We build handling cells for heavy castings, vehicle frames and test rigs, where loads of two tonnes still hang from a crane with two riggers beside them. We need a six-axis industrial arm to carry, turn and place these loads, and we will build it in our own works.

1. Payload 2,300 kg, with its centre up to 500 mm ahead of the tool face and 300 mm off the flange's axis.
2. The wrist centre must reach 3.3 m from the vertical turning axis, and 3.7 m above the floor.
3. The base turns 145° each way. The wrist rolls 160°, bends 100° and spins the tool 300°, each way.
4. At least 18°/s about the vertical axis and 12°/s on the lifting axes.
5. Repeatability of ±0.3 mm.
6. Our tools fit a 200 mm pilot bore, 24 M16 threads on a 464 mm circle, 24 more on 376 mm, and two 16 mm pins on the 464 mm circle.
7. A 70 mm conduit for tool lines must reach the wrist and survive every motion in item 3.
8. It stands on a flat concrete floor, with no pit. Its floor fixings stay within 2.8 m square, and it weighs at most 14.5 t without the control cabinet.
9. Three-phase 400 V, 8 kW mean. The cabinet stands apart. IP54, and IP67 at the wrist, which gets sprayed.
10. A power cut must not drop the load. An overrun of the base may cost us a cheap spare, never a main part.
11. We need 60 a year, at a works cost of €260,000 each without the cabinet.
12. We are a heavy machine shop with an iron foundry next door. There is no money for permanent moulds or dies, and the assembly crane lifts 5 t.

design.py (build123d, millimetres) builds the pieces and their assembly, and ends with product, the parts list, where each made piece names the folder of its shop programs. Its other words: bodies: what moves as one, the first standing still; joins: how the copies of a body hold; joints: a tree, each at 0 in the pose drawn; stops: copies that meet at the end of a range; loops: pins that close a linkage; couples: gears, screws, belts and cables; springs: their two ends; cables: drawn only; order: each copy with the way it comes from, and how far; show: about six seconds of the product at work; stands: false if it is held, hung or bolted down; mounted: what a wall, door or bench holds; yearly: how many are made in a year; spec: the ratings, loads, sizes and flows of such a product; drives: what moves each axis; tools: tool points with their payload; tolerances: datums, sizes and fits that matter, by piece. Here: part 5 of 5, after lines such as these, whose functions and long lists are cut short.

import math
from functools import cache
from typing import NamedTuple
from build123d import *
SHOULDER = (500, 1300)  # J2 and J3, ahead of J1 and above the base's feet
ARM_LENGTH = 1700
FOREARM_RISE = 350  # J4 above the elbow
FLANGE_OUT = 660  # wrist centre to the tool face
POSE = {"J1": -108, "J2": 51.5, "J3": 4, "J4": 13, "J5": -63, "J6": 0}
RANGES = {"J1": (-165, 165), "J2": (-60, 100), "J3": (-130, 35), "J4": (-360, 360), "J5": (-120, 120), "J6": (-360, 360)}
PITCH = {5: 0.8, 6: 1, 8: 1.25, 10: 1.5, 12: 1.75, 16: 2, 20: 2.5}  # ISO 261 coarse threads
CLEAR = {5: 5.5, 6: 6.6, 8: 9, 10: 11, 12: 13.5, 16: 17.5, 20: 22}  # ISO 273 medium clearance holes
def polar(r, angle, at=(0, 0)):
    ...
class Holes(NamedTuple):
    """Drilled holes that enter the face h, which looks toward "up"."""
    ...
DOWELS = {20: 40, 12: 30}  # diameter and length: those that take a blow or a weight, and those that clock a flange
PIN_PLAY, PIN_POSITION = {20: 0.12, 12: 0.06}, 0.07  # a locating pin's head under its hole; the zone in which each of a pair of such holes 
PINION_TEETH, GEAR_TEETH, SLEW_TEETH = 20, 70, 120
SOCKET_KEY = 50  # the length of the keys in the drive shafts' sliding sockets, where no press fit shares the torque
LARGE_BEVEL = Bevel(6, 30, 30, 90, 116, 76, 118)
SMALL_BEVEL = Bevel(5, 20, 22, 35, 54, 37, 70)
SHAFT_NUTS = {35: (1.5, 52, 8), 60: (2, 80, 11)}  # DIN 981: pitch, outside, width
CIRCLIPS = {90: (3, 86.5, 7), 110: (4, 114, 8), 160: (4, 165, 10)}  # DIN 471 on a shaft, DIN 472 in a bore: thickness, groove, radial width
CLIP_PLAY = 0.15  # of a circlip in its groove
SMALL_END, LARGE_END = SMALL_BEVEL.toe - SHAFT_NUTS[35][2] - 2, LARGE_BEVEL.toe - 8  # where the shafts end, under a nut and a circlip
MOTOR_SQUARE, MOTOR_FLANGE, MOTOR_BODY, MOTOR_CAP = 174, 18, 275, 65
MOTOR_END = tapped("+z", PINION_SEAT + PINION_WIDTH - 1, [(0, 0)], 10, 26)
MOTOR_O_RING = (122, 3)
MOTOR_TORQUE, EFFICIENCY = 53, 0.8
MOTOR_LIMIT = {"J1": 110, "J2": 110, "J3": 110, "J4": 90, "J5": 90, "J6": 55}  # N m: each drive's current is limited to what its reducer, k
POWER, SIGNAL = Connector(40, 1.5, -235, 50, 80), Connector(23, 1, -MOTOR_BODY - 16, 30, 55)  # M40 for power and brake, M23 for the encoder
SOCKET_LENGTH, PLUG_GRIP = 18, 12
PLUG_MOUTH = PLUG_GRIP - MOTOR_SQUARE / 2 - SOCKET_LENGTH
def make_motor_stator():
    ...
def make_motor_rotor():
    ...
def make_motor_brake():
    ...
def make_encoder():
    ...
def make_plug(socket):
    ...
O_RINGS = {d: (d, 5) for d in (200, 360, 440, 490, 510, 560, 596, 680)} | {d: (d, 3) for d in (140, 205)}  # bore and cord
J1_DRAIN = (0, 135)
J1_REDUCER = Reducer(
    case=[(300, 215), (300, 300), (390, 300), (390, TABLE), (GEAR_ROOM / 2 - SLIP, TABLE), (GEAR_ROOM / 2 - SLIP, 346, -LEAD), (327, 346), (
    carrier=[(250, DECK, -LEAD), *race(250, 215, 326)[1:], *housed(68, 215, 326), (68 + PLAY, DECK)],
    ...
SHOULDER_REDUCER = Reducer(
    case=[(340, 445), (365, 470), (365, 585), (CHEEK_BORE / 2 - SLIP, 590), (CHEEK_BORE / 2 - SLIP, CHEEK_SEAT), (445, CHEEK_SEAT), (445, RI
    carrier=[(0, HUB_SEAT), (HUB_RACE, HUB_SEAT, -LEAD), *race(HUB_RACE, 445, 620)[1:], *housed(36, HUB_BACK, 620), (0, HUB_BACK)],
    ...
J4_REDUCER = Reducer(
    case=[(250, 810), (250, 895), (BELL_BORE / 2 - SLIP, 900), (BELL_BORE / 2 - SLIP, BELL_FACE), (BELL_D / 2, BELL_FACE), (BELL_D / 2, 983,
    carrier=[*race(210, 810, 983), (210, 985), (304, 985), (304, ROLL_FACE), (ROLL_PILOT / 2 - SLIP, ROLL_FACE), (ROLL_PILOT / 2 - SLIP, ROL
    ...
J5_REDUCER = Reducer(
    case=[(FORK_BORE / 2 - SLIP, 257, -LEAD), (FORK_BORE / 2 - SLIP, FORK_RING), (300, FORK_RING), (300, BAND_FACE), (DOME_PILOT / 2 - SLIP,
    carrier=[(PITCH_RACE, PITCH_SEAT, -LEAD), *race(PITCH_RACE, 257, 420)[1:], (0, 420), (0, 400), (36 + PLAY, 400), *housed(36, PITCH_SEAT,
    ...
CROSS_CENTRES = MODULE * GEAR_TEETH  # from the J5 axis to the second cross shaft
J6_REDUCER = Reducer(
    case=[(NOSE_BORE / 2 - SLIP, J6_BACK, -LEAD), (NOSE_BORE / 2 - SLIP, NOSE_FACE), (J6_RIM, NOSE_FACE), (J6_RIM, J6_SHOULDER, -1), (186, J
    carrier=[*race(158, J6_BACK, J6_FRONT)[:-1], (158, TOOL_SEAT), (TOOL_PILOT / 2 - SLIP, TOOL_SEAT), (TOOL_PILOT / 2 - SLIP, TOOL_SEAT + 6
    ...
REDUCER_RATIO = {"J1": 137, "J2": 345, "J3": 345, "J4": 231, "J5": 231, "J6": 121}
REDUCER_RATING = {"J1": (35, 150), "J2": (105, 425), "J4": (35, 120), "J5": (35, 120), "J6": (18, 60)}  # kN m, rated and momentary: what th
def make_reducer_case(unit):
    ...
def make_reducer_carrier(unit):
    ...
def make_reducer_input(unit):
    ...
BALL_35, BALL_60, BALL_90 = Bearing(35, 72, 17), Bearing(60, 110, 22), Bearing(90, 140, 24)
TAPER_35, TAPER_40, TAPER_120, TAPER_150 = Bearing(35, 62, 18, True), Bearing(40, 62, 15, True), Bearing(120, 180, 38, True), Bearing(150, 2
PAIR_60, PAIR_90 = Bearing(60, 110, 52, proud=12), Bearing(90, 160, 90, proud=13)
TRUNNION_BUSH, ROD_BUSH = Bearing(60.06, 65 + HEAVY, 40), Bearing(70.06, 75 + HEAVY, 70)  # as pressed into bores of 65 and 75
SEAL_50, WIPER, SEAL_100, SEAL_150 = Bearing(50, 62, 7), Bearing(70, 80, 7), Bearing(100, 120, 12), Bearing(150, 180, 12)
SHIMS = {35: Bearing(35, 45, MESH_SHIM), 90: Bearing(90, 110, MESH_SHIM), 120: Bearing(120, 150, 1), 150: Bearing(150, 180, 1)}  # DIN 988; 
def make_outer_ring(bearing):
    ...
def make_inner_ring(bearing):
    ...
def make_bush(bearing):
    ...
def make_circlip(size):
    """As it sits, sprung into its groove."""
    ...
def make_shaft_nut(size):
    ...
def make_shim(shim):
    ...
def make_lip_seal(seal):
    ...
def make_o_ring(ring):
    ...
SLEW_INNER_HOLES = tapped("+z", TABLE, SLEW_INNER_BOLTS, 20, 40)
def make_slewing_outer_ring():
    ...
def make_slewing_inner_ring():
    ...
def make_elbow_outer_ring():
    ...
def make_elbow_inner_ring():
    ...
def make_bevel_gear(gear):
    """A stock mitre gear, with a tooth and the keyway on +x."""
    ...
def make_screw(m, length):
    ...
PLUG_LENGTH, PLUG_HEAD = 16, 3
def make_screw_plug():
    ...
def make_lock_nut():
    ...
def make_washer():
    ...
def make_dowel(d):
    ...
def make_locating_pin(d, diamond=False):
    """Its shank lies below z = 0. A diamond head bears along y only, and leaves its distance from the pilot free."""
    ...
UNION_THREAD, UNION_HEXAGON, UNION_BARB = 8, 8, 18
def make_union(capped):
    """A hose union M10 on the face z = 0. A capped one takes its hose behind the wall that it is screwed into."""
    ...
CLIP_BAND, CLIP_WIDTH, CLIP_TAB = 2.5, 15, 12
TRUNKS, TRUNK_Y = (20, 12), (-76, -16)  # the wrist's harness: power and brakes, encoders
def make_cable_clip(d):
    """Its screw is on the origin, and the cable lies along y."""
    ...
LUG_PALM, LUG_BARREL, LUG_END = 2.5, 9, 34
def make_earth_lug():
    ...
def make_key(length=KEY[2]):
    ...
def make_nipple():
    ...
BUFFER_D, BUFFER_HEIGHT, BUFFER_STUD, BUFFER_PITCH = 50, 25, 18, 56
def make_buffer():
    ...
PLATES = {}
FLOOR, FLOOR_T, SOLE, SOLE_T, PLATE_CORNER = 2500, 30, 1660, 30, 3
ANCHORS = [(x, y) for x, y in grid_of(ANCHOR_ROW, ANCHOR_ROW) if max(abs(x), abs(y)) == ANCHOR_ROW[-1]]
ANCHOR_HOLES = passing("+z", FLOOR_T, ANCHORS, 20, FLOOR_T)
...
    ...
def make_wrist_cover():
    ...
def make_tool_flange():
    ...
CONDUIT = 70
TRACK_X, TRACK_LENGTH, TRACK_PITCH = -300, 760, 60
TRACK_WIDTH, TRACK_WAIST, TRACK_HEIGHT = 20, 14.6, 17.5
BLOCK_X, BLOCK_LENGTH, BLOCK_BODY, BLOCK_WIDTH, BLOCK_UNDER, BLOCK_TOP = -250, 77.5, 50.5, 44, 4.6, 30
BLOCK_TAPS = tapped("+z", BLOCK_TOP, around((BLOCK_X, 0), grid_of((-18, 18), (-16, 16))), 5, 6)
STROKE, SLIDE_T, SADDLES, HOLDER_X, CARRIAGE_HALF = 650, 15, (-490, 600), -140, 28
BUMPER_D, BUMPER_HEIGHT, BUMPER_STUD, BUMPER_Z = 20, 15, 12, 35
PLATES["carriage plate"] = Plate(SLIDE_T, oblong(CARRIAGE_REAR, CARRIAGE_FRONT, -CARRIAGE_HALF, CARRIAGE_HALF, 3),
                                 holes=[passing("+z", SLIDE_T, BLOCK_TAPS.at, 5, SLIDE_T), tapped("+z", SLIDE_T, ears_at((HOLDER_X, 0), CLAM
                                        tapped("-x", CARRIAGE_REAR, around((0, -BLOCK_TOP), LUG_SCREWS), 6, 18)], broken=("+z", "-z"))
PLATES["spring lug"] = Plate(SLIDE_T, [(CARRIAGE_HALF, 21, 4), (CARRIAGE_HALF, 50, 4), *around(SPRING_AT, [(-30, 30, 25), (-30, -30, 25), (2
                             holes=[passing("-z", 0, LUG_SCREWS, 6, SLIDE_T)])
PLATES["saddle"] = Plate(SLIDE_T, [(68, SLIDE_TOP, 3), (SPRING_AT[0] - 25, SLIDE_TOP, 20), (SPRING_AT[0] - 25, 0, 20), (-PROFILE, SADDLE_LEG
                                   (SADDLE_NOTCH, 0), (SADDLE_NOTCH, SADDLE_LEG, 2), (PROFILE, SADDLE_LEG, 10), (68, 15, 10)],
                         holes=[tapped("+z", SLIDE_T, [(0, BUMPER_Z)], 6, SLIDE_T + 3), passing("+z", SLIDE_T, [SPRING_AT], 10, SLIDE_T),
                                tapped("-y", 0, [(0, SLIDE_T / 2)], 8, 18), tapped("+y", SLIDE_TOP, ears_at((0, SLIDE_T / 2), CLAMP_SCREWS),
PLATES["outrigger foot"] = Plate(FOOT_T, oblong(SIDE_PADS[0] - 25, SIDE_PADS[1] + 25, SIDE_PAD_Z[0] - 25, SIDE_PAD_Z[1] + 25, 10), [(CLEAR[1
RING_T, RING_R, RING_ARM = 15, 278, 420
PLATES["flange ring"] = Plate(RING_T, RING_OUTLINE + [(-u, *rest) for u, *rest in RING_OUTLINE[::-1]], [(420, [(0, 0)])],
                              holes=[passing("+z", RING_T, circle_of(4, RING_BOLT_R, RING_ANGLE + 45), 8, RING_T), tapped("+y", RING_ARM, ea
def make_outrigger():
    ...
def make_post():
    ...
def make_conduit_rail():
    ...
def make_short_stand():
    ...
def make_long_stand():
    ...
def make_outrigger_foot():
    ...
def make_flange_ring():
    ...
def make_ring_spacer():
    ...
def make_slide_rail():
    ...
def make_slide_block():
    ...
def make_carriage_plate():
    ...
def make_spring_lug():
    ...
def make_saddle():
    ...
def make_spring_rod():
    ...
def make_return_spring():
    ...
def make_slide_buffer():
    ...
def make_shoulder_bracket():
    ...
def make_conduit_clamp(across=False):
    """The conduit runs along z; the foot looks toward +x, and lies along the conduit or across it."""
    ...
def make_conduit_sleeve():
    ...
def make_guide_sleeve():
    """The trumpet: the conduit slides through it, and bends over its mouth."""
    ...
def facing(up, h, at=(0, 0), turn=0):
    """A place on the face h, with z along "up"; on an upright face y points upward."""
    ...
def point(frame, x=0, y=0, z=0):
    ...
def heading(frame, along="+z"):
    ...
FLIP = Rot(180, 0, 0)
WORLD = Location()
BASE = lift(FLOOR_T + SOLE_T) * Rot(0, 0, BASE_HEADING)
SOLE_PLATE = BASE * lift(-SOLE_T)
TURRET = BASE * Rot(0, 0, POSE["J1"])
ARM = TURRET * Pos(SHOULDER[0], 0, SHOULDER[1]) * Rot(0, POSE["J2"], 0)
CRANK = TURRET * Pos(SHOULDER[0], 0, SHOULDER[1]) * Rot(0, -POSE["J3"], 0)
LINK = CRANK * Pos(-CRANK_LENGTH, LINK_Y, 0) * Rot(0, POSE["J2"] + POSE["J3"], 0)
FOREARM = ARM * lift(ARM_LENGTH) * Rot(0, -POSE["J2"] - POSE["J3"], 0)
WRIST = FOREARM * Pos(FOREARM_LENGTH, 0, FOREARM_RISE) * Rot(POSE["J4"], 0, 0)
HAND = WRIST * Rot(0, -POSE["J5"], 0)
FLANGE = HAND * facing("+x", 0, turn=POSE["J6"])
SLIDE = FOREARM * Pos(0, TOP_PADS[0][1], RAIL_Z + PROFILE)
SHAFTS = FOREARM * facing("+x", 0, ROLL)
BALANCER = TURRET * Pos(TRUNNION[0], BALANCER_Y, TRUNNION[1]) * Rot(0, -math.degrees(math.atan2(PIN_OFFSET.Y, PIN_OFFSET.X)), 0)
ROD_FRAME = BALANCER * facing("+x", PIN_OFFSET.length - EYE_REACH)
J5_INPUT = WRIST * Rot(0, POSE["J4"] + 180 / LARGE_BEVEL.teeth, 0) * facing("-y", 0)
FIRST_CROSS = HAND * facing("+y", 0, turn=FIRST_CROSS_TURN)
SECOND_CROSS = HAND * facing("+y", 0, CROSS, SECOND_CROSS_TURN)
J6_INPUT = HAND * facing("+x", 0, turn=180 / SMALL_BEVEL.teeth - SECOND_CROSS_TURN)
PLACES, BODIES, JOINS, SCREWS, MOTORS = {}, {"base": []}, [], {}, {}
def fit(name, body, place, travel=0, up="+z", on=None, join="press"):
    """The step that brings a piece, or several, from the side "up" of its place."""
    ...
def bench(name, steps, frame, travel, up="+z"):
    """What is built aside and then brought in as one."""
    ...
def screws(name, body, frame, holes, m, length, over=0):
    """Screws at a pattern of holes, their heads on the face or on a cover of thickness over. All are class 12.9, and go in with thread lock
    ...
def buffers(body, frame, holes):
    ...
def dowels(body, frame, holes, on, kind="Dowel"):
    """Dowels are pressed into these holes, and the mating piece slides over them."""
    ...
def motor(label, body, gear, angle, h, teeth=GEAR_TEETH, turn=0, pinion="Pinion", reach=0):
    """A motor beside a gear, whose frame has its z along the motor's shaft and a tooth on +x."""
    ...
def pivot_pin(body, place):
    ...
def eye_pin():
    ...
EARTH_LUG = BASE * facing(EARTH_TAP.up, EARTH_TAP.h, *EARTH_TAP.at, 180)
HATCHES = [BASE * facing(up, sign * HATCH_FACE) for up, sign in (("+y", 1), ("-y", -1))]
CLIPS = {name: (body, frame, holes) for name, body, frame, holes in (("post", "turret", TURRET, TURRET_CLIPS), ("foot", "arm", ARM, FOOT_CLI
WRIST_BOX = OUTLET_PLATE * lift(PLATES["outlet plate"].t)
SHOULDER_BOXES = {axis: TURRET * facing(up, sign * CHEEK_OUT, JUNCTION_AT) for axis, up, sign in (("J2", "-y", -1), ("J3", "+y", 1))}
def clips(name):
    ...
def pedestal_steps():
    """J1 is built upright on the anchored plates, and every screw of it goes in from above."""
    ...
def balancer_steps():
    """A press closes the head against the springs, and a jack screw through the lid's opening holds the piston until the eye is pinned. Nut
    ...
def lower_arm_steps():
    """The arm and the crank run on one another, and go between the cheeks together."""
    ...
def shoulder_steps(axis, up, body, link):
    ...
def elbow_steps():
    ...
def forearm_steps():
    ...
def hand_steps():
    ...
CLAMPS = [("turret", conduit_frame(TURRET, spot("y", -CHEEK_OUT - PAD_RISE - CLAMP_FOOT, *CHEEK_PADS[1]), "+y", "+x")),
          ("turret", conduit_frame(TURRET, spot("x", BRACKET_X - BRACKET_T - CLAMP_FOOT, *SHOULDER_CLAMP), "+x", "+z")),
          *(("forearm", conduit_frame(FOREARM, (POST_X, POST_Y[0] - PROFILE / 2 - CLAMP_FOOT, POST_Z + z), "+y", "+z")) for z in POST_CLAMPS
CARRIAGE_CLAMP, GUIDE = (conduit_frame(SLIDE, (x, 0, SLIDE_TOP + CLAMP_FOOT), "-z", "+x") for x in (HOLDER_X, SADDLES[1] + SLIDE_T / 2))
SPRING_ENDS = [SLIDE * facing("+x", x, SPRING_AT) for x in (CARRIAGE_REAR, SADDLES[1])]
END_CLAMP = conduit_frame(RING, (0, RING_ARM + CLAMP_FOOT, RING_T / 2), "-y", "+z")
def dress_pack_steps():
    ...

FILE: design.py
ORDER = [fit("Floor plate", "base", WORLD), fit("Anchor", "base", ANCHOR_HOLES.places(), 60), fit("Sole plate", "base", SOLE_PLATE, 50, on="Floor plate", join="weld"),
         *pedestal_steps(),
         *motor("J1", "turret", TURRET * FLIP, -J1_MOTOR_ANGLE, -J1_MOTOR_FACE, SLEW_TEETH, 180), *(buffers("turret", TURRET, holes) for holes in BUFFER_TAPS), *clips("post"),
         *bench("balancer", balancer_steps(), TURRET, 900),
         *(step for up, sign in (("+y", 1), ("-y", -1)) for step in pivot_pin("turret", TURRET * facing(up, BALANCER_Y + sign * TRUNNION_OUT, TRUNNION))),
         {"group": "lower arm", "steps": lower_arm_steps()}, {"put": ["@lower arm"], "path": [[300 * v for v in heading(TURRET, "+x")], [0, 0, 1400]]},
         *eye_pin(),
         *shoulder_steps("J2", "-y", "arm", ARM), *shoulder_steps("J3", "+y", "crank", CRANK),
         *bench("forearm", forearm_steps(), FOREARM, 700), *elbow_steps(), *hand_steps(),
         dowels("crank", CRANK, WEIGHT_PINS, "Crank", "Locating pin"), fit("Counterweight", "crank", CRANK, 100, "-x"),
         screws("Weight screw", "crank", CRANK, Holes("-x", CRANK_NOSE - WEIGHT_GRIP, WEIGHT_BOLTS, CLEAR[20], WEIGHT_GRIP), 20, 340), *dress_pack_steps()]


def placed(name, piece):
    return [place * piece for place in PLACES[name]]


def screwed(name):
    return placed(name, make_screw(*SCREWS[name]))


if __name__ == "__main__":
    assembly = Compound(children=[
        WORLD * make_floor_plate(),  # Floor plate-1
        SOLE_PLATE * make_sole_plate(),  # Sole plate-1
        BASE * make_base(),  # Base-1
        BASE * make_cable_tube(),  # Cable tube-1
        TURRET * make_turret(),  # Turret-1
        ARM * make_lower_arm(),  # Lower arm-1
        CRANK * make_crank(),  # Crank-1
        CRANK * make_counterweight(),  # Counterweight-1
        LINK * make_rear_link(),  # Rear link-1
        BALANCER * make_balancer_case(),  # Balancer case-1
        BALANCER * make_balancer_head(),  # Balancer head-1
        ROD_FRAME * make_balancer_rod(),  # Balancer rod-1
        FOREARM * make_forearm(),  # Forearm-1
        FOREARM * make_wrist_gearbox(),  # Wrist gearbox-1
        SHAFTS * make_j4_shaft(),  # J4 shaft-1
        SHAFTS * make_j5_shaft(),  # J5 shaft-1
        SHAFTS * make_j6_shaft(),  # J6 shaft-1
        WRIST * make_wrist_housing(),  # Wrist housing-1
        HAND * make_wrist_fork(),  # Wrist fork-1
        *placed("Anchor", make_anchor()),  # Anchor
        *placed("Dowel 20", make_dowel(20)),  # Dowel 20
        *placed("Dowel 12", make_locating_pin(12, diamond=True)),  # Dowel 12
        *placed("Locating pin 20", make_locating_pin(20)),  # Locating pin 20
        *placed("Base washer", make_washer()),  # Base washer
        *placed("J1 reducer case", make_reducer_case(J1_REDUCER)),  # J1 reducer case
        *placed("J1 reducer carrier", make_reducer_carrier(J1_REDUCER)),  # J1 reducer carrier
        *placed("J1 reducer input", make_reducer_input(J1_REDUCER)),  # J1 reducer input
        *placed("O-ring 680", make_o_ring(O_RINGS[680])),  # O-ring 680
        *placed("O-ring 200", make_o_ring(O_RINGS[200])),  # O-ring 200
        *placed("Slew gear", make_slew_gear()),  # Slew gear
        *placed("Tube seal", make_lip_seal(SEAL_100)),  # Tube seal
        *placed("Slewing outer ring", make_slewing_outer_ring()),  # Slewing outer ring
        *placed("Slewing inner ring", make_slewing_inner_ring()),  # Slewing inner ring
        *placed("Stop dog", make_stop_dog()),  # Stop dog
        *placed("Limit dog", make_limit_dog()),  # Limit dog
        *placed("Arm cover", make_arm_cover()),  # Arm cover
        *placed("Side cover", make_side_cover()),  # Side cover
        *placed("Outlet plate", make_outlet_plate()),  # Outlet plate
        *placed("Screw plug", make_screw_plug()),  # Screw plug
        *placed("Connector panel", make_connector_panel()),  # Connector panel
        *placed("Standoff", make_standoff()),  # Standoff
        *placed("Battery board", make_battery_board()),  # Battery board
        *placed("Cable inlet", make_inlet(0)),  # Cable inlet
        *placed("Encoder inlet", make_inlet(1)),  # Encoder inlet
        *placed("Battery case", make_battery_case()),  # Battery case
        *placed("Tube grommet", make_tube_grommet()),  # Tube grommet
        *placed("Earth lug", make_earth_lug()),  # Earth lug
        *placed("Stop block", make_stop_block()),  # Stop block
        *placed("Base hatch", make_base_hatch()),  # Base hatch
        *placed("Hose union", make_union(False)),  # Hose union
        *placed("Drain union", make_union(True)),  # Drain union
        *placed("Grease nipple", make_nipple()),  # Grease nipple
        *placed("Motor stator", make_motor_stator()),  # Motor stator
        *placed("Motor rotor", make_motor_rotor()),  # Motor rotor
        *placed("Motor brake", make_motor_brake()),  # Motor brake
        *placed("Encoder", make_encoder()),  # Encoder
        *placed("Motor O-ring", make_o_ring(MOTOR_O_RING)),  # Motor O-ring
        *placed("Pinion", make_pinion()),  # Pinion
        *placed("Pinion washer", make_pinion_washer()),  # Pinion washer
        *placed("Motor plug", make_plug(POWER)),  # Motor plug
        *placed("Encoder plug", make_plug(SIGNAL)),  # Encoder plug
        *placed("Buffer", make_buffer()),  # Buffer
        *placed("Piston", make_piston()),  # Piston
        *placed("Rod nut", make_rod_nut()),  # Rod nut
        *placed("Rod bush", make_bush(ROD_BUSH)),  # Rod bush
        *placed("Rod wiper", make_lip_seal(WIPER)),  # Rod wiper
        *placed("Trunnion bush", make_bush(TRUNNION_BUSH)),  # Trunnion bush
        *placed("Outer spring", make_outer_spring()),  # Outer spring
        *placed("Inner spring", make_inner_spring()),  # Inner spring
        *placed("Balancer lid", make_balancer_lid()),  # Balancer lid
        *placed("Rod eye", make_rod_eye()),  # Rod eye
        *placed("Eye bearing outer ring", make_outer_ring(PAIR_60)),  # Eye bearing outer ring
        *placed("Eye bearing inner ring", make_inner_ring(PAIR_60)),  # Eye bearing inner ring
        *placed("Pivot pin", make_pivot_pin()),  # Pivot pin
        *placed("Eye pin", make_eye_pin()),  # Eye pin
        *placed("Eye sleeve", make_eye_sleeve()),  # Eye sleeve
        *placed("Shaft nut 60", make_shaft_nut(60)),  # Shaft nut 60
        *placed("Circlip 110", make_circlip(110)),  # Circlip 110
        *placed("Shim 120", make_shim(SHIMS[120])),  # Shim 120
        *placed("Crank bearing cone", make_inner_ring(TAPER_120)),  # Crank bearing cone
        *placed("Link bearing outer ring", make_outer_ring(PAIR_90)),  # Link bearing outer ring
        *placed("Link bearing inner ring", make_inner_ring(PAIR_90)),  # Link bearing inner ring
        *placed("Shim 90", make_shim(SHIMS[90])),  # Shim 90
        *placed("Link pin", make_link_pin()),  # Link pin
        *placed("Link cap", make_link_cap()),  # Link cap
        *placed("Link sleeve", make_link_sleeve()),  # Link sleeve
        *placed("Link washer", make_link_washer()),  # Link washer
        *placed("Circlip 160", make_circlip(160)),  # Circlip 160
        *placed("Crank bearing cup", make_outer_ring(TAPER_120)),  # Crank bearing cup
        *placed("Cable clip 20", make_cable_clip(20)),  # Cable clip 20
        *placed("Cable clip 12", make_cable_clip(12)),  # Cable clip 12
        *placed("Shoulder reducer case", make_reducer_case(SHOULDER_REDUCER)),  # Shoulder reducer case
        *placed("Shoulder reducer carrier", make_reducer_carrier(SHOULDER_REDUCER)),  # Shoulder reducer carrier
        *placed("Shoulder reducer input", make_reducer_input(SHOULDER_REDUCER)),  # Shoulder reducer input
        *placed("O-ring 596", make_o_ring(O_RINGS[596])),  # O-ring 596
        *placed("O-ring 440", make_o_ring(O_RINGS[440])),  # O-ring 440
        *placed("O-ring 560", make_o_ring(O_RINGS[560])),  # O-ring 560
        *placed("Gear 60", make_gear_60()),  # Gear 60
        *placed("Gear washer", make_gear_washer()),  # Gear washer
        *placed("Shoulder cover", make_shoulder_cover()),  # Shoulder cover

        *placed("Junction box", make_junction_box(SHOULDER_OUTLET)),  # Junction box
        *placed("Wrist outlet box", make_junction_box(WRIST_OUTLET)),  # Wrist outlet box
        *placed("Bearing 90 outer ring", make_outer_ring(BALL_90)),  # Bearing 90 outer ring
        *placed("Bearing 90 inner ring", make_inner_ring(BALL_90)),  # Bearing 90 inner ring
        *placed("Key", make_key()),  # Key
        *placed("Socket key", make_key(SOCKET_KEY)),  # Socket key
        *placed("J4 reducer case", make_reducer_case(J4_REDUCER)),  # J4 reducer case
        *placed("J4 reducer carrier", make_reducer_carrier(J4_REDUCER)),  # J4 reducer carrier
        *placed("J4 reducer input", make_reducer_input(J4_REDUCER)),  # J4 reducer input
        *placed("O-ring 140", make_o_ring(O_RINGS[140])),  # O-ring 140
        *placed("O-ring 205", make_o_ring(O_RINGS[205])),  # O-ring 205
        *placed("Bevel cartridge", make_bevel_cartridge()),  # Bevel cartridge
        *placed("J5 bevel shaft", make_j5_bevel_shaft()),  # J5 bevel shaft
        *placed("J6 bevel shaft", make_j6_bevel_shaft()),  # J6 bevel shaft
        *placed("J5 coupling", make_j5_coupling()),  # J5 coupling
        *placed("Bevel bearing cup", make_outer_ring(TAPER_35)),  # Bevel bearing cup
        *placed("Bevel bearing cone", make_inner_ring(TAPER_35)),  # Bevel bearing cone
        *placed("Socket bearing cup", make_outer_ring(TAPER_40)),  # Socket bearing cup
        *placed("Socket bearing cone", make_inner_ring(TAPER_40)),  # Socket bearing cone
        *placed("Socket seal", make_lip_seal(SEAL_50)),  # Socket seal
        *placed("Shim 35", make_shim(SHIMS[35])),  # Shim 35
        *placed("Shaft nut 35", make_shaft_nut(35)),  # Shaft nut 35
        *placed("Circlip 90", make_circlip(90)),  # Circlip 90
        *placed("Bearing 60 outer ring", make_outer_ring(BALL_60)),  # Bearing 60 outer ring
        *placed("Bearing 60 inner ring", make_inner_ring(BALL_60)),  # Bearing 60 inner ring
        *placed("Large bevel", make_bevel_gear(LARGE_BEVEL)),  # Large bevel
        *placed("Small bevel", make_bevel_gear(SMALL_BEVEL)),  # Small bevel
        *placed("Gear 90", make_gear_90()),  # Gear 90
        *placed("J5 gear", make_j5_gear()),  # J5 gear
        *placed("Gear spacer", make_gear_spacer()),  # Gear spacer
        *placed("Gear 35", make_gear_35()),  # Gear 35
        *placed("O-ring 510", make_o_ring(O_RINGS[510])),  # O-ring 510
        *placed("Bearing 35 outer ring", make_outer_ring(BALL_35)),  # Bearing 35 outer ring
        *placed("Bearing 35 inner ring", make_inner_ring(BALL_35)),  # Bearing 35 inner ring
        *placed("Middle pinion", make_middle_pinion()),  # Middle pinion
        *placed("Long pinion", make_long_pinion()),  # Long pinion
        *placed("Elbow stub", make_elbow_stub()),  # Elbow stub
        *placed("Shim 150", make_shim(SHIMS[150])),  # Shim 150
        *placed("Taper bearing cone", make_inner_ring(TAPER_150)),  # Taper bearing cone
        *placed("Pivot seal", make_lip_seal(SEAL_150)),  # Pivot seal
        *placed("Taper bearing cup", make_outer_ring(TAPER_150)),  # Taper bearing cup
        *placed("Elbow hub", make_elbow_hub()),  # Elbow hub
        *placed("Elbow outer ring", make_elbow_outer_ring()),  # Elbow outer ring
        *placed("Elbow inner ring", make_elbow_inner_ring()),  # Elbow inner ring
        *placed("Large elbow cap", make_large_elbow_cap()),  # Large elbow cap
        *placed("Small elbow cap", make_small_elbow_cap()),  # Small elbow cap
        *placed("J5 reducer case", make_reducer_case(J5_REDUCER)),  # J5 reducer case
        *placed("J5 reducer carrier", make_reducer_carrier(J5_REDUCER)),  # J5 reducer carrier
        *placed("J5 reducer input", make_reducer_input(J5_REDUCER)),  # J5 reducer input
        *placed("O-ring 490", make_o_ring(O_RINGS[490])),  # O-ring 490
        *placed("O-ring 360", make_o_ring(O_RINGS[360])),  # O-ring 360
        *placed("J6 reducer case", make_reducer_case(J6_REDUCER)),  # J6 reducer case
        *placed("J6 reducer carrier", make_reducer_carrier(J6_REDUCER)),  # J6 reducer carrier
        *placed("J6 reducer input", make_reducer_input(J6_REDUCER)),  # J6 reducer input
        *placed("Oval cover", make_oval_cover()),  # Oval cover
        *placed("Oval O-ring", make_oval_ring()),  # Oval O-ring
        *placed("Tool flange", make_tool_flange()),  # Tool flange
        *placed("Flange ring", make_flange_ring()),  # Flange ring
        *placed("Ring spacer", make_ring_spacer()),  # Ring spacer
        *placed("Wrist cover", make_wrist_cover()),  # Wrist cover
        *placed("Bearing sleeve", make_bearing_sleeve()),  # Bearing sleeve
        *placed("Cross shaft", make_cross_shaft()),  # Cross shaft
        *placed("Outrigger foot", make_outrigger_foot()),  # Outrigger foot
        *placed("Outrigger", make_outrigger()),  # Outrigger
        *placed("Post", make_post()),  # Post
        *placed("Shoulder bracket", make_shoulder_bracket()),  # Shoulder bracket
        *placed("Short stand", make_short_stand()),  # Short stand
        *placed("Long stand", make_long_stand()),  # Long stand
        *placed("Conduit rail", make_conduit_rail()),  # Conduit rail
        *placed("Saddle", make_saddle()),  # Saddle
        *placed("Slide buffer", make_slide_buffer()),  # Slide buffer
        *placed("Slide rail", make_slide_rail()),  # Slide rail
        *placed("Slide block", make_slide_block()),  # Slide block
        *placed("Carriage plate", make_carriage_plate()),  # Carriage plate
        *placed("Spring lug", make_spring_lug()),  # Spring lug
        *placed("Spring rod", make_spring_rod()),  # Spring rod
        *placed("Return spring", make_return_spring()),  # Return spring
        *placed("Conduit guide", make_conduit_clamp(across=True)),  # Conduit guide
        *placed("Conduit guide sleeve", make_guide_sleeve()),  # Conduit guide sleeve
        *placed("Conduit clamp", make_conduit_clamp()),  # Conduit clamp
        *placed("Conduit clamp sleeve", make_conduit_sleeve()),  # Conduit clamp sleeve
        *placed("Lock nut", make_lock_nut()),  # Lock nut
        *placed("End clamp", make_conduit_clamp(across=True)),  # End clamp
        *placed("End clamp sleeve", make_conduit_sleeve()),  # End clamp sleeve
        *screwed("Slew gear screw"),  # Slew gear screw
        *screwed("J1 case screw"),  # J1 case screw
        *screwed("Slewing inner screw"),  # Slewing inner screw
        *screwed("Stop dog screw"),  # Stop dog screw
        *screwed("Board screw"),  # Board screw
        *screwed("Inlet screw"),  # Inlet screw
        *screwed("Earth screw"),  # Earth screw
        *screwed("Stop block screw"),  # Stop block screw
        *screwed("Panel screw"),  # Panel screw
        *screwed("Hatch screw"),  # Hatch screw
        *screwed("Slewing outer screw"),  # Slewing outer screw
        *screwed("J1 carrier screw"),  # J1 carrier screw
        *screwed("Seal bolt"),  # Seal bolt
        *screwed("Base screw"),  # Base screw
        *screwed("Pinion screw"),  # Pinion screw
        *screwed("Motor screw"),  # Motor screw
        *screwed("Balancer screw"),  # Balancer screw
        *screwed("Lid screw"),  # Lid screw
        *screwed("Pivot pin screw"),  # Pivot pin screw
        *screwed("Link cap screw"),  # Link cap screw
        *screwed("Link pin screw"),  # Link pin screw
        *screwed("Link washer screw"),  # Link washer screw
        *screwed("Clip screw"),  # Clip screw
        *screwed("Gear screw"),  # Gear screw
        *screwed("Shoulder case screw"),  # Shoulder case screw
        *screwed("Shoulder hub screw"),  # Shoulder hub screw
        *screwed("Shoulder cover screw"),  # Shoulder cover screw
        *screwed("Cap screw"),  # Cap screw
        *screwed("J4 case screw"),  # J4 case screw
        *screwed("Roll screw"),  # Roll screw
        *screwed("Gearbox screw"),  # Gearbox screw
        *screwed("Middle pinion screw"),  # Middle pinion screw
        *screwed("Long pinion screw"),  # Long pinion screw
        *screwed("Sleeve screw"),  # Sleeve screw
        *screwed("Cross sleeve screw"),  # Cross sleeve screw
        *screwed("Cartridge screw"),  # Cartridge screw
        *screwed("Coupling screw"),  # Coupling screw
        *screwed("Elbow ring screw"),  # Elbow ring screw
        *screwed("Elbow hub screw"),  # Elbow hub screw
        *screwed("Ring screw"),  # Ring screw
        *screwed("Limit dog screw"),  # Limit dog screw
        *screwed("Outlet screw"),  # Outlet screw
        *screwed("J5 hub screw"),  # J5 hub screw
        *screwed("Wrist cover screw"),  # Wrist cover screw
        *screwed("Oval cover screw"),  # Oval cover screw
        *screwed("J6 case screw"),  # J6 case screw
        *screwed("Flange screw"),  # Flange screw
        *screwed("Weight screw"),  # Weight screw
        *screwed("Outrigger screw"),  # Outrigger screw
        *screwed("Post screw"),  # Post screw
        *screwed("Bracket screw"),  # Bracket screw
        *screwed("Foot screw"),  # Foot screw
        *screwed("Short rail screw"),  # Short rail screw
        *screwed("Long rail screw"),  # Long rail screw
        *screwed("Clamp screw"),  # Clamp screw
        *screwed("Bracket clamp screw"),  # Bracket clamp screw
        *screwed("Saddle screw"),  # Saddle screw
        *screwed("Slide rail screw"),  # Slide rail screw
        *screwed("Lug screw"),  # Lug screw
        *screwed("Block screw"),  # Block screw
        *screwed("Spring rod screw"),  # Spring rod screw
        *screwed("Slide clamp screw"),  # Slide clamp screw
    ])


# ---------------------------------------------------------------- the product
YELLOW, GREY, BLACK, STEEL, ALUMINIUM = "#e3c21c paint", "#3a3c3e paint", "black paint", "bright steel", "aluminium"
IRON, MILD, ALLOY, CASE, EXTRUDED, SHEET_ALUMINIUM = "ductile iron", "mild steel S235", "alloy steel 42CrMo4", "case-hardening steel 16MnCr5", "aluminium 6063-T6", "aluminium 5052-H32"
MADE = {
    (MILD, "#40362f paint"): ["Floor plate", "Sole plate"],
    (IRON, GREY): ["Base"],
    (MILD, GREY): ["Connector panel", "Base hatch", "Stop block"],
    (IRON, YELLOW): ["Turret", "Shoulder cover", "Lower arm", "Crank", "Rear link", "Balancer case", "Balancer head", "Forearm", "Wrist gearbox", "Wrist housing", "Wrist fork", "Wrist cover"],
    ("cast iron", YELLOW): ["Counterweight"],
    (MILD, YELLOW): ["Stop dog", "Limit dog", "Balancer lid", "Oval cover", "Arm cover", "Side cover", "Outlet plate"],
    (ALLOY, YELLOW): ["Rod eye"],
    (MILD, BLACK): ["Large elbow cap", "Small elbow cap"],
    (MILD, "blackened steel"): ["Link cap", "Link washer", "Pinion washer", "Gear washer", "Gear spacer", "Cable tube", "Ring spacer"],
    (ALLOY, "blackened steel"): ["Piston", "Pivot pin", "Eye pin"],
    (ALLOY, "#5a5c5f paint"): ["Tool flange"],
    (ALLOY, STEEL): ["Link pin", "Link sleeve", "Eye sleeve", "Elbow hub", "Elbow stub", "Bearing sleeve", "Cross shaft", "J4 shaft", "J5 shaft", "J6 shaft", "J5 bevel shaft", "J6 bevel shaft", "J5 coupling"],
    (IRON, STEEL): ["Bevel cartridge"],
    (ALLOY, "chrome"): ["Balancer rod"],
    (CASE, STEEL): ["Slew gear", "Gear 35", "Gear 60", "Gear 90", "J5 gear", "Pinion", "Middle pinion", "Long pinion"],
    ("spring steel", "blackened steel"): ["Outer spring", "Inner spring"],
    ("spring steel", "zinc steel"): ["Return spring"],
    (EXTRUDED, ALUMINIUM): ["Outrigger", "Post", "Conduit rail", "Short stand", "Long stand", "Spring rod"],
    (SHEET_ALUMINIUM, ALUMINIUM): ["Outrigger foot", "Flange ring", "Shoulder bracket", "Saddle", "Carriage plate", "Spring lug"],
    ("FR4", "green"): ["Battery board"]}


def threads(patterns):
    return [{"male": False, "d": holes.d, "pitch": holes.pitch, "from": point(place), "to": point(place, z=-holes.depth)} for holes in patterns if holes.pitch for place in holes.places()]


def thread(male, d, pitch, a, b):
    return {"male": male, "d": d, "pitch": pitch, "from": list(a), "to": list(b)}


def bought(name, grams, finish=STEEL, material="steel", listed=()):
    return {"bought": name, "finish": finish, "material": material, "grams": grams, **({"threads": list(listed)} if listed else {})}


def socket_thread(socket):
    return [thread(True, socket.d, socket.pitch, (0, -MOTOR_SQUARE / 2 - SOCKET_LENGTH, socket.z), (0, -MOTOR_SQUARE / 2, socket.z))]


def plug_thread(socket):
    return [thread(False, socket.d, socket.pitch, (0, 0, 0), (0, 0, PLUG_GRIP))]


SERVO = "AC servo motor 53 N m at 27 A, 150 N m peak, 3000 rpm, 400 V, with thermal sensor, spring brake 90 N m 90 V and absolute encoder"
BALL_GUIDE = f"profile rail and carriage {TRACK_WIDTH}, standard, {TRACK_LENGTH} long, 17.8 kN"
PIECES = {name: {"folder": name.lower().replace(" ", "_"), "material": material, "finish": finish} for (material, finish), names in MADE.items() for name in names}
PIECES["Balancer rod"]["threads"] = [thread(True, ROD_THREAD, ROD_PITCH, (0, 0, a), (0, 0, b)) for a, b in ROD_THREADS]
PIECES["Rod eye"]["threads"] = threads(PLATES["rod eye"].holes)
for name, listed in (("Eye pin", [EYE_THREAD]), ("Cross shaft", CROSS_THREADS), ("J6 bevel shaft", [J6_BEVEL_THREAD])):
    PIECES[name]["threads"] = [thread(True, d, pitch, (0, 0, a), (0, 0, b)) for d, pitch, a, b in listed]
PIECES |= {name: {"bought": f"ISO4762 M{m}x{length}", "finish": YELLOW if name == "J4 case screw" else "blackened steel"} for name, (m, length) in SCREWS.items()}
for name, kind, grams in (("Weight screw", "extra long socket head bolt", 930), ("Long rail screw", "extra long socket head bolt", 100), ("Seal bolt", "socket head bolt with sealant on its thread,", 18)):
    m, length = SCREWS[name]
    PIECES[name] = bought(f"{kind} M{m} x {length}, class 12.9", grams, "blackened steel", listed=[thread(True, m, PITCH[m], (0, 0, -length), (0, 0, 0))])
PIECES |= {name: {"bought": f"ORING {d}x{cord}", "material": "rubber NBR"} for name, (d, cord) in {"Motor O-ring": MOTOR_O_RING, **{f"O-ring {size}": ring for size, ring in O_RINGS.items()}}.items()}
PIECES |= {f"Shim {size}": bought(f"shim ring DIN988 {size} x {ring.outside} x {ring.width}", round(0.0062 * (ring.outside ** 2 - size ** 2) * ring.width)) for size, ring in SHIMS.items()}
PIECES |= {f"Cable clip {d}": bought(f"heavy cushioned loop clamp for a robot cable of {d}, one screw M6", d, "zinc steel") for d in TRUNKS}
PIECES |= {f"{name} {d}": bought(f"hardened {kind} {d} m6 x {DOWELS[d]}{head}", round(0.0062 * d * d * DOWELS[d]))
           for name, d, kind, head in (("Dowel", 20, "dowel pin ISO 8734", ""), ("Dowel", 12, "locating pin", ", diamond head d6"), ("Locating pin", 20, "locating pin", ", round head c8"))}
PIECES |= {f"Circlip {d}": bought(f"{'shaft circlip DIN 471' if groove < d else 'bore circlip DIN 472'} {d} x {t}, groove {groove} x {t + CLIP_PLAY}", round(0.024 * d * t * wide), "blackened steel", "spring steel") for d, (t, groove, wide) in CIRCLIPS.items()}
PIECES |= {f"Shaft nut {d}": bought(f"self-locking slotted shaft nut M{d}x{pitch}, sizes of DIN 981", round(0.006 * (outside ** 2 - d * d) * wide), listed=[thread(False, d, pitch, (0, 0, 0), (0, 0, wide))]) for d, (pitch, outside, wide) in SHAFT_NUTS.items()}
PIECES |= {name: bought(kind, grams, "zinc steel", listed=[thread(True, 10, PITCH[10], (0, 0, -UNION_THREAD), (0, 0, 0))]) for name, kind, grams in (("Hose union", "straight hose union M10", 16), ("Drain union", "panel hose union M10 with blanking cap", 23))}
PIECES |= {
    "Motor stator": bought(SERVO, 27000, BLACK, listed=socket_thread(POWER)),
    "Motor rotor": bought(SERVO, 11000, listed=threads([MOTOR_END])),
    "Motor brake": bought(SERVO, 5500),
    "Encoder": bought(SERVO, 1200, "#a3161c plastic", "PA6-GF30", socket_thread(SIGNAL)),
    "Motor plug": bought("keyed round plug M40, 630 V 75 A, with earth pin and cable grip", 420, BLACK, "zinc", plug_thread(POWER)),
    "Encoder plug": bought("keyed round plug M23, 12 pins, with cable grip", 130, BLACK, "zinc", plug_thread(SIGNAL)),
    "Oval O-ring": bought("endless round cord seal 3 mm, 1634 long, NBR", 14, "black rubber", "rubber NBR"),
    "Pivot seal": bought("rotary shaft seal 150 x 180 x 12, NBR", 150, "black rubber", "rubber NBR"),
    "Tube grommet": bought("rubber grommet sleeve for a bore of 84", 30, "black rubber", "rubber NBR"),
    "Earth lug": bought("crimp ring terminal M8, 16 mm2, for the protective earth", 12, "tinned copper", "copper"),
    "Screw plug": bought("taper screw plug DIN 906 M42x2 with sealant", 170, "blackened steel", listed=[thread(True, 42, COVER_WINDOW.pitch, (0, 0, -PLUG_LENGTH), (0, 0, 0))]),
    "Lock nut": {"bought": "ISO7040 M8"},
    "Base washer": {"bought": "ISO7089 M20"},
    "Slewing outer ring": bought("crossed roller slewing ring 840 x 1120 x 100, sealed", 140000, "blackened steel"),
    "Slewing inner ring": bought("crossed roller slewing ring 840 x 1120 x 100, sealed", 135000, "blackened steel", listed=threads([SLEW_INNER_HOLES])),
    "Elbow outer ring": bought("crossed roller bearing 200 x 460 x 60, bolted, sealed", 33000),
    "Elbow inner ring": bought("crossed roller bearing 200 x 460 x 60, bolted, sealed", 25000),
    "Taper bearing cup": bought("taper roller bearing 32030 X, 150 x 225 x 48", 1900),
    "Taper bearing cone": bought("taper roller bearing 32030 X, 150 x 225 x 48", 4500),
    "Crank bearing cup": bought("taper roller bearing 32024 X, 120 x 180 x 38, with sealing disc", 950),
    "Crank bearing cone": bought("taper roller bearing 32024 X, 120 x 180 x 38, with sealing disc", 2350),
    "Bevel bearing cup": bought("taper roller bearing 32007 X, 35 x 62 x 18", 75),
    "Bevel bearing cone": bought("taper roller bearing 32007 X, 35 x 62 x 18", 150),
    "Socket bearing cup": bought("taper roller bearing 32908, 40 x 62 x 15", 55),
    "Socket bearing cone": bought("taper roller bearing 32908, 40 x 62 x 15", 105),
    "Trunnion bush": bought("wrapped bronze bush 60 x 65 x 40 with grease groove and pockets", 160, "bronze", "phosphor bronze"),
    "Rod bush": bought("dry-running bronze bush 70 x 75 x 70, lined with PTFE", 330, "bronze", "phosphor bronze"),
    "Rod wiper": bought("rod wiper seal 70 x 80 x 7, NBR on steel", 25, "black rubber", "rubber NBR"),
    "Tube seal": bought("rotary shaft seal 100 x 120 x 12, NBR", 60, "black rubber", "rubber NBR"),
    "Socket seal": bought("rotary shaft seal 50 x 62 x 7, NBR", 15, "black rubber", "rubber NBR"),
    "Large bevel": bought("mitre gear, module 6, 30 teeth, case hardened to 60 HRC, bore 90 N6 with keyway", 3900),
    "Small bevel": bought("mitre gear, module 5, 20 teeth, case hardened to 60 HRC, bore 35 N6 with keyway", 1050),
    "Key": bought("parallel key DIN6885 A 10 x 8 x 25", 14, material="steel C45"),
    "Socket key": bought(f"parallel key DIN6885 A 10 x 8 x {SOCKET_KEY}", 30, material="steel C45"),
    "Rod nut": bought("hexagon nut M42x3, ISO 8673", 650, "blackened steel", listed=[thread(False, ROD_THREAD, ROD_PITCH, (0, 0, 0), (0, 0, 34))]),
    "Anchor": bought("bonded anchor M20 with washer and nut", 290, "zinc steel"),
    "Grease nipple": bought("straight grease inlet M10x1 with ball check", 6, "zinc steel", listed=[thread(True, 10, 1, (0, 0, -5.5), (0, 0, 0))]),
    "Buffer": bought("rubber stop buffer 50 x 25 with M10 stud", 95, "black rubber", "rubber NR", [thread(True, 10, PITCH[10], (0, 0, -BUFFER_STUD), (0, 0, 0))]),
    "Standoff": {"bought": f"STANDOFF M3x{STANDOFF_LENGTH}"},
    "Cable inlet": bought("keyed heavy-duty connector size 48 B, 32 contacts of 690 V 40 A and 24 of 250 V 10 A, with hood, earth contact and cable gland", 1500, "#55585a paint", "aluminium A380"),
    "Encoder inlet": bought("keyed heavy-duty connector size 24 B, 108 contacts, with hood, screen contact and cable gland", 650, "#55585a paint", "aluminium A380"),
    "Battery case": bought("capped battery case with four C cells, 6 V", 420, "black plastic", "ABS"),
    "Junction box": bought("sealed cable outlet box with two M25 and two M16 glands, IP67", 380, BLACK, "aluminium A380"),
    "Wrist outlet box": bought("sealed cable outlet box with three M25 and three M16 glands, IP67", 700, BLACK, "aluminium A380"),
    "Slide rail": bought(BALL_GUIDE, 1680),
    "Slide block": bought(BALL_GUIDE, 300, listed=threads([BLOCK_TAPS])),
    "Slide buffer": bought("rubber stop buffer 20 x 15 with M6 stud", 12, "black rubber", "rubber NR", [thread(True, 6, PITCH[6], (0, 0, -BUMPER_STUD), (0, 0, 0))]),
    **{name + part: bought(f"hinged conduit holder NW70 with its {sleeve}, foot {foot}", grams, finish, "PA6")
       for name, sleeve, foot in (("Conduit clamp", "sleeve", "along"), ("Conduit guide", "smooth trumpet sleeve", "across"), ("End clamp", "swivel sleeve", "across"))
       for part, grams, finish in (("", 260, "black plastic"), (" sleeve", 90, "#d9d25a plastic"))}}
for name, title, grams in (("Bearing 35", "ball bearing 6207-2RS C3, 35 x 72 x 17, sealed", 290), ("Bearing 60", "ball bearing 6212-2RS C3, 60 x 110 x 22, sealed", 790), ("Bearing 90", "ball bearing 6018-2RS C3, 90 x 140 x 24, sealed", 1150),
                           ("Eye bearing", "matched pair of taper roller bearings 60 x 110 x 52 with spacer rings and grease groove, sealed", 2200),
                           ("Link bearing", "matched pair of taper roller bearings 90 x 160 x 90 with spacer rings and grease groove, sealed", 7600)):
    PIECES |= {f"{name} outer ring": bought(title, round(0.45 * grams)), f"{name} inner ring": bought(title, round(0.55 * grams))}
for name, unit, axis, finish, masses in (("J1", J1_REDUCER, "J1", STEEL, (130, 160, 6)), ("Shoulder", SHOULDER_REDUCER, "J2", YELLOW, (260, 340, 7)), ("J4", J4_REDUCER, "J4", YELLOW, (105, 200, 8)),
                                         ("J5", J5_REDUCER, "J5", BLACK, (115, 160, 9)), ("J6", J6_REDUCER, "J6", BLACK, (50, 80, 2))):
    for part, holes, kg in zip(("case", "carrier", "input"), (unit.case_holes, unit.carrier_holes, unit.shaft_holes), masses):
        kind = "without main bearings, with" if unit is J1_REDUCER else "with main bearings and"
        PIECES[f"{name} reducer {part}"] = bought(f"cycloidal reducer {REDUCER_RATIO[axis]}:1 {kind} lip seals, {name} size, for {'{} kN m rated and {} kN m in an emergency stop'.format(*REDUCER_RATING[axis])}", 1000 * kg,
                                                  STEEL if part == "input" else finish, listed=threads(holes))
PIECES["J6 reducer input"]["threads"] = [thread(True, 35, SHAFT_NUTS[35][0], (0, 0, CROSS_CENTRES + SMALL_END), (0, 0, CROSS_CENTRES + SMALL_BEVEL.toe + 1))]


def located(holes):
    """A pair of reamed holes for locating pins. The face that they enter, and the first of them, are the datums."""
    inside = [point(place, z=-holes.d / 2) for place in holes.places()]
    return {"datums": [point(holes.places()[0], x=0.75 * holes.d), inside[0]], "features": [{"at": at, "size": "H7", "position": PIN_POSITION} for at in inside]}


TOLERANCES = {"Base": located(STOP_PINS), "Stop block": located(PLATES["stop block"].holes[1]), "Crank": located(WEIGHT_PINS), "Counterweight": located(WEIGHT_HOLES[1]),
              "together": [["Sole plate", "Base"], ["Turret", "Stop dog"]]}


def hinge(name, on, moves, frame, axis, **more):
    return {"name": name, "type": "hinge", "on": on, "moves": moves, "at": point(frame), "axis": heading(frame, axis), **more}


def axis_joint(name, on, moves, frame, axis, **more):
    return hinge(name, on, moves, frame, axis, range=[end - POSE[name] for end in RANGES[name]], **more)


def spinner(name, on, frame):
    return hinge(name, on, name, frame, "+z")


def geared(follows, drive, ratio, follower, driver, **more):
    """A couple between the copies of two pieces that ride on those joints."""
    carried = {joint["name"]: BODIES[joint["moves"]] for joint in JOINTS}
    between = [piece if piece[-2] == "-" else next(copy for copy in carried[joint] if copy.startswith(piece + "-")) for joint, piece in ((follows, follower), (drive, driver))]
    return {"follows": follows, "drive": drive, "ratio": ratio, "between": between, **more}

# The controller also keeps J2 + J3 between -53 and +65, where the parallelogram's links come close, and J4 within 180 each way while the conduit is fitted;
# The shafts of J5 and J6 turn with the wrist axes before them, and are listed as hinges on the wrist housing
JOINTS = [axis_joint("J1", "base", "turret", TURRET, "+z"), axis_joint("J2", "turret", "arm", ARM, "+y", after={"J3": -20 - POSE["J3"]}), axis_joint("J3", "turret", "crank", CRANK, "-y", after={"J2": 47.5 - POSE["J2"]}),
          hinge("elbow", "arm", "forearm", FOREARM, "+y"), hinge("link pivot", "crank", "link", LINK, "+y"),
          axis_joint("J4", "forearm", "wrist", WRIST, "+x"), axis_joint("J5", "wrist", "hand", HAND, "-y"), axis_joint("J6", "hand", "flange", FLANGE, "+z"),
          hinge("trunnions", "turret", "balancer", BALANCER, "+y"), {"name": "rod", "type": "slide", "on": "balancer", "moves": "rod", "at": point(ROD_FRAME), "axis": heading(ROD_FRAME), "range": [-110, 190]},
          {"name": "retraction", "type": "slide", "on": "forearm", "moves": "carriage", "at": point(SLIDE, BLOCK_X, z=TRACK_HEIGHT), "axis": heading(SLIDE, "+x"), "range": [0, STROKE]},
          spinner("J1 input", "turret", TURRET), spinner("J2 input", "turret", TURRET * facing("-y", 0, SHOULDER)), spinner("J3 input", "turret", TURRET * facing("+y", 0, SHOULDER)),
          spinner("J4 shaft", "forearm", SHAFTS), spinner("J5 input", "hand", J5_INPUT), spinner("J5 shaft", "wrist", SHAFTS), spinner("J6 input", "hand", J6_INPUT),
          spinner("second cross shaft", "hand", SECOND_CROSS), spinner("first cross shaft", "wrist", FIRST_CROSS), spinner("J6 shaft", "wrist", SHAFTS),
          *(spinner(f"{label} rotor", unit["body"], unit["case"]) for label, unit in MOTORS.items())]
SPUR = GEAR_TEETH / PINION_TEETH
# The wrist is a differential: the J5 motor also follows J4, and the J6 motor both J4 and J5. A couple has one drive, so those shares are left out
# The large mitre pair is 1:1; its ratio here takes off the fork's own turn, because the J5 input is listed on the fork
COUPLES = [geared("J1 input", "J1", -REDUCER_RATIO["J1"], "J1 reducer input", "J1 reducer carrier-1", unit=True),
           *(geared(f"{axis} input", axis, -REDUCER_RATIO[axis], "Shoulder reducer input", "Shoulder reducer carrier", unit=True) for axis in ("J2", "J3")),
           geared("J4 shaft", "J4", REDUCER_RATIO["J4"], "J4 reducer input", "J4 reducer carrier", unit=True),
           geared("J5 input", "J5", -REDUCER_RATIO["J5"], "J5 reducer input", "J5 reducer carrier-1", unit=True),
           geared("J6 input", "J6", REDUCER_RATIO["J6"], "J6 reducer input", "J6 reducer carrier", unit=True),
           geared("J5 shaft", "J5 input", 1 - 1 / REDUCER_RATIO["J5"], "Large bevel", "Large bevel"), geared("second cross shaft", "J6 input", -1, "Small bevel", "Small bevel"),
           geared("first cross shaft", "second cross shaft", -1, "Gear 35", "Gear 35"), geared("J6 shaft", "first cross shaft", 1, "Small bevel", "Small bevel"),
           geared("J1 rotor", "J1 input", SLEW_TEETH / PINION_TEETH, "Pinion", "Slew gear"),
           *(geared(f"{axis}{letter} rotor", f"{axis} input", SPUR, "Pinion", "Gear 60") for axis in ("J2", "J3") for letter in "AB"),
           *(geared(f"{axis} rotor", f"{axis} shaft", -SPUR, MOTORS[axis]["pinion"], gear) for axis, gear in (("J4", "Gear 90"), ("J5", "J5 gear"), ("J6", "Gear 35")))]


def drive(axis, speed, **more):
    units = [unit for label, unit in MOTORS.items() if label.startswith(axis)]
    gain = len(units) * REDUCER_RATIO[axis] * (SLEW_TEETH / PINION_TEETH if axis == "J1" else SPUR) * EFFICIENCY
    by = [units[0]["stator"], units[0]["rotor"]]  # J2 and J3 have two motors each: the torques are those of both, and the first is named
    return {"joint": axis, "by": by, "rated": round(MOTOR_TORQUE * gain, -2), "peak": round(MOTOR_LIMIT[axis] * gain, -2), "speed": speed, "brake": True, **more}


def cable(d, finish, *stops):
    """A cable through stops (body, frame, point[, direction]); without a direction it heads from the stop before to the one after."""
    points = [Vector(point(frame, *at)) for _, frame, at, *_ in stops]
    ways = [heading(frame, along[0]) if along else [round(v, 4) for v in (points[k + 1] - points[k - 1]).normalized()] for k, (_, frame, _, *along) in enumerate(stops)]
    return {"d": d, "finish": finish, "through": [[stop[0], list(at), along] for stop, at, along in zip(stops, points, ways)]}


def into_plug(label, k):
    unit, socket = MOTORS[label], (POWER, SIGNAL)[k]
    return unit["body"], unit["case"], (0, PLUG_MOUTH - socket.length, socket.z), "+y"


def riser(k, lane):
    """From inlet k through the base and up the tube on the J1 axis, where it is free to twist."""
    (u, v), (x, y) = INLETS[k], lane
    return [("base", BASE, (BOX_FACE + 20 - PANEL_T, 1.6 * y - u, v + (0.9, 0.4)[k] * x), "+x"), ("base", BASE, (-440, 1.6 * y + 20, 55 - x + 15 * k)), ("base", BASE, (-130, y, 48 - x), "+x"),
            ("base", BASE, (x, y, TUBE_FOOT), "+z"), ("turret", TURRET, (x, y, TUBE_TOP + 15), "+z")]


def through_clip(name, k):
    body, frame, holes = CLIPS[name]
    return [(body, frame, (holes.h + TRUNKS[k] / 2 + CLIP_BAND, TRUNK_Y[k], holes.at[k][1] + rise), "+z") for rise in (-CLIP_WIDTH, CLIP_WIDTH)]


def from_gland(body, box, at):
    return body, box, (*at, JUNCTION_HEIGHT), "+z"


def branches(k):
    """The power and brake lines (k = 0) or the encoder lines (k = 1) of all eight motors."""
    trunk, lead, step, rubber = TRUNKS[k], (14, 9)[k], (-8, 12)[k], "black rubber"
    lanes = [polar(27, angle + 45 * k) for angle in (225, 315, 45, 135)]
    body, case, (_, end, z), _ = plug = into_plug("J1", k)
    lines = [cable(lead, rubber, *riser(k, lanes[0]), (body, case, (-150, end - 95 - 25 * k, z + 90)), (body, case, (0, end - 45, z), "+y"), plug)]
    for axis, sign, lane in (("J2", -1, lanes[1]), ("J3", 1, lanes[2])):
        x, z = JUNCTION_AT
        lines.append(cable(trunk, rubber, *riser(k, lane), ("turret", TURRET, (130, sign * 190, 620 + 2 * step)), ("turret", TURRET, (300, sign * 450, 690 + 2 * step)), ("turret", TURRET, (x, sign * CHEEK_OUT, z + step), (0, sign, 0))))
        for label, (u, v) in zip((axis + "A", axis + "B"), SHOULDER_OUTLET.glands[k]):
            lines.append(cable(lead, rubber, from_gland("turret", SHOULDER_BOXES[axis], (u, v)), ("turret", SHOULDER_BOXES[axis], (3 * u - 40 * sign, 110 - 40 * k, 200 + 30 * k)), into_plug(label, k)))
    # Between its clips the wrist's harness hangs in a loop of 1,130 under J2, which needs 870, and in one of 610 at the elbow, which needs 440
    x, z, y = *PANEL_AT, TRUNK_Y[k]
    loops = [*through_clip("post", k), ("turret", TURRET, (75, y, 900), "+x"), ("turret", TURRET, (300, y, 720), "+x"), ("turret", TURRET, (420, y, 850), "+z"), ("turret", TURRET, (310, y, 1090), "+z"), *through_clip("foot", k),
             ("arm", ARM, (60, y, 500)), *through_clip("crotch", k), ("arm", ARM, (ELBOW_LOOP[0], y, ELBOW_LOOP[1] - 40), "+z"), ("arm", ARM, (ELBOW_LOOP[0], y, ELBOW_LOOP[1] + 40), "+z"), *through_clip("belly", k)]
    lines.append(cable(trunk, rubber, *riser(k, lanes[3]), *loops, ("forearm", FOREARM, (20, -175 + 2 * step, 170)), ("forearm", FOREARM, (-280, -175 + 2 * step, 390)), ("forearm", FOREARM, (x, PANEL_FACE, z + step), "-y")))
    for axis, (u, v) in zip(("J4", "J5", "J6"), WRIST_OUTLET.glands[k]):
        body, case, (_, end, far), _ = plug = into_plug(axis, k)
        lines.append(cable(lead, rubber, from_gland("forearm", WRIST_BOX, (u, v)), ("forearm", FOREARM, (-620, -430 - 30 * k, FOREARM_RISE + 40 + 4.5 * v)), (body, case, (0, end - 95 - 25 * k, far + 110)), plug))
    return lines


def along_clamp(body, place):
    return [(body, place, (0, 0, z), "+z") for z in (-42, 42)]


def on_board(plug, along, pole=0):
    x, y = BOARD_PLUGS[plug]
    return "base", PANEL, (BOARD_AT[0] + x + pole, BOARD_AT[1] - y, PANEL_T - STANDOFF_LENGTH - BOARD_T - BOARD_PLUG_HEIGHT), along


WEAR_SLEEVES = [WRIST * Plane(at, z_dir=along).location for at, along in (((50, 300, 265), (1, 0.1, -0.5)), ((225, 300, 150), (1, 0, -0.85)))]  # where the conduit rubs on the wrist
PANEL, ELBOW_LOOP = BASE * facing("-x", BOX_FACE), (330, 1600)
# The cabinet, which is left out, holds the fuses, the drives, the brake supply and the two-channel stop circuit; a stop or an open fence opens its contactors and drops every brake.
#   Rail                              Source                    Inlet   Reaches
#   400 V, 27 A rated and 55 A peak   one drive for each motor  lower   J1 motor directly; J2 A and B, J3 A and B, and J4 to J6 through their outlet boxes; power plug of each
#   90 V DC, 0.6 A a brake            brake relay               lower   the same cables and plugs
#   protective earth                  the cabinet's earth bar   lower   the lug in the base; by a core of each power cable, each motor and the link that it is screwed to
#   5 V, 0.3 A an encoder             drive's feedback input    upper   the encoder plug and thermal sensor of each motor, by the thinner cable beside its power cable
#   6 V, under 1 mA                   four C cells              board   through its fuse and diode, the encoder lines at the upper inlet
# Between the shoulder and the elbow the conduit hangs in a bight of 2,150, of which the arm needs 2,020 when it leans fully back
# Behind the carriage the conduit stands in a loop, from which the slide pays out to the wrist
CABLES = [*(cable(32, "#6d6663 rubber", ("base", PANEL, (*at, PANEL_T + INLET_HEIGHT), "+z"), ("base", PANEL, (at[0] - 10 + 45 * k, 10 + 30 * k, 260 + 20 * k)), ("base", PANEL, (at[0] + 10 + 70 * k, 17 - SOLE_T, 430), (0.2, 0, 1))) for k, at in enumerate(INLETS)),
          *branches(0), *branches(1), cable(100, "#77736c rubber", *(("arm", ARM, (ELBOW_LOOP[0], sum(TRUNK_Y) / 2, ELBOW_LOOP[1] + rise), "+z") for rise in (-50, 50))),
          cable(10, "white plastic", ("base", BASE, (*J1_DRAIN, DECK_UNDER - UNION_HEXAGON - UNION_BARB), "-z"), *(("base", BASE, (40, y, z), "+y") for y, z in ((230, 70), (560, 100))),
                ("base", HATCHES[0], (*HATCH_DRAIN.at[0], HATCH_DRAIN.h - UNION_THREAD - UNION_BARB), "+z")),
          *(cable(2, finish, ("base", PANEL, (BATTERY_AT[0] + pole, BATTERY_AT[1], PANEL_T + 4), "-z"), ("base", PANEL, (BATTERY_AT[0] + pole, BATTERY_AT[1] + 14, -4.5), "+y"),
                  ("base", PANEL, (BATTERY_AT[0] + pole, 158, -20), "-z"), on_board("battery", "+z", pole)) for finish, pole in (("red rubber", -1.25), ("black rubber", 1.25))),
          cable(6, "black rubber", on_board("encoders", "-z"), ("base", PANEL, (0, 130, -60)), ("base", PANEL, (INLETS[1][0] + 28, INLETS[1][1], PANEL_T - 20), "+z")),
          cable(7, "green rubber", ("base", PANEL, (INLETS[0][0] + 33, INLETS[0][1] - 9, PANEL_T - 20), "-z"), ("base", PANEL, (0, 58, -50)), ("base", EARTH_LUG, (LUG_END, 0, LUG_BARREL / 2 + 0.5), "-x")),
          cable(CONDUIT, "#171c40 plastic", *along_clamp(*CLAMPS[0]), ("turret", TURRET, (790, -760, 880)), ("turret", TURRET, (855, -785, 1200), "+z"), *along_clamp(*CLAMPS[1]),
                ("turret", TURRET, (900, -900, 1805)), ("turret", TURRET, (1135, -885, 1975)), ("forearm", FOREARM, (-245, -875, -410)), ("forearm", FOREARM, (255, -920, -420)), *along_clamp(*CLAMPS[2]), *along_clamp(*CLAMPS[3]),
                ("carriage", FOREARM, (-305, -655, 645), (-1, 0.25, 0.25)), ("carriage", FOREARM, (-495, -330, 845), (0.25, 1, 0.4)), *along_clamp("carriage", CARRIAGE_CLAMP), *along_clamp("forearm", GUIDE),
                ("forearm", FOREARM, (1130, 250, 910)), *(("hand", place, (0, 0, z), "+z") for place in WEAR_SLEEVES for z in (-18, 18)), ("hand", WRIST, (405, 350, -95)), *along_clamp("hand", END_CLAMP)),
          *(cable(CONDUIT + 20, "black plastic", *(("hand", place, (0, 0, z), "+z") for z in (-18, 18))) for place in WEAR_SLEEVES),
          *(cable(9, "#9a9a94 rubber", ("hand", END_CLAMP, (0, y, 42), "+z"), ("hand", END_CLAMP, (110, y, 190 + y)), ("hand", END_CLAMP, (RING_ARM + CLAMP_FOOT - RING_R + 5, 2 * y, RING_T / 2), (0.3, 0, -1))) for y in (-8, 8))]

product = {
    "name": "Six-axis parallel-link robot for 2,300 kg",
    "yearly": 60,
    "pieces": PIECES,
    "bodies": BODIES,
    "joins": JOINS,
    "tolerances": TOLERANCES,
    "joints": JOINTS,
    "loops": [{"between": ["link", "forearm"], "at": point(LINK, z=ARM_LENGTH), "axis": heading(LINK, "+y")},
              {"between": ["rod", "arm"], "at": point(ARM, ROD_PIN[0], BALANCER_Y, ROD_PIN[1]), "axis": heading(ARM, "+y")}],
    "couples": COUPLES,
    "stops": [{"joint": "retraction", "at": 0, "between": ["Spring lug-1", "Slide buffer-1"]}, {"joint": "retraction", "at": STROKE, "between": ["Carriage plate-1", "Slide buffer-2"]}],
    "springs": [*({"copy": f"{name.title()} spring-1", "from": ["rod", point(ROD_FRAME, z=-ROD_BODY - spring.step)], "to": ["balancer", point(BALANCER, SPRING_SEAT)]} for name, spring in SPRINGS.items()),
                {"copy": "Return spring-1", "from": ["carriage", point(SPRING_ENDS[0])], "to": ["forearm", point(SPRING_ENDS[1])]}],
    # J6 turns with J4 as well as with J5
    "drives": [drive("J1", 20), drive("J2", 14), drive("J3", 14), drive("J4", 18), drive("J5", 18, **{"with": "J4"}), drive("J6", 40, **{"with": "J5"})],
    "tools": [{"on": "Tool flange-1", "at": point(FLANGE, z=FLANGE_OUT), "payload_kg": 2300}],
    "cables": CABLES,
    "order": ORDER,
    "show": [{"move": {"J2": 5, "J3": -25, "J5": -6, "retraction": 30}, "seconds": 1}, {"move": {"J2": -55, "J3": 5, "J5": -36, "retraction": 170}, "seconds": 1.3}, {"move": {"J1": 170, "J6": 90}, "seconds": 1.7},
             {"move": {"J4": 90, "J5": 36, "J2": -20, "J3": 0, "retraction": 230}, "seconds": 1.1}, {"move": {"J1": 0, "J6": 0}, "seconds": 1.5}, {"move": {"J2": 0, "J4": 0, "J5": 0, "retraction": 0}, "seconds": 1}],
    "stands": False,
    "mounted": ["Floor plate-1", *(f"Anchor-{k + 1}" for k in range(len(ANCHORS)))],
    # 11,000 kg for the robot, and 2,120 kg for the two plates under it; the watts are the mean draw, and the wrist alone is IP67
    "spec": {"grams": 13120000, "volts": 400, "watts": 8000, "ip": 54},
}
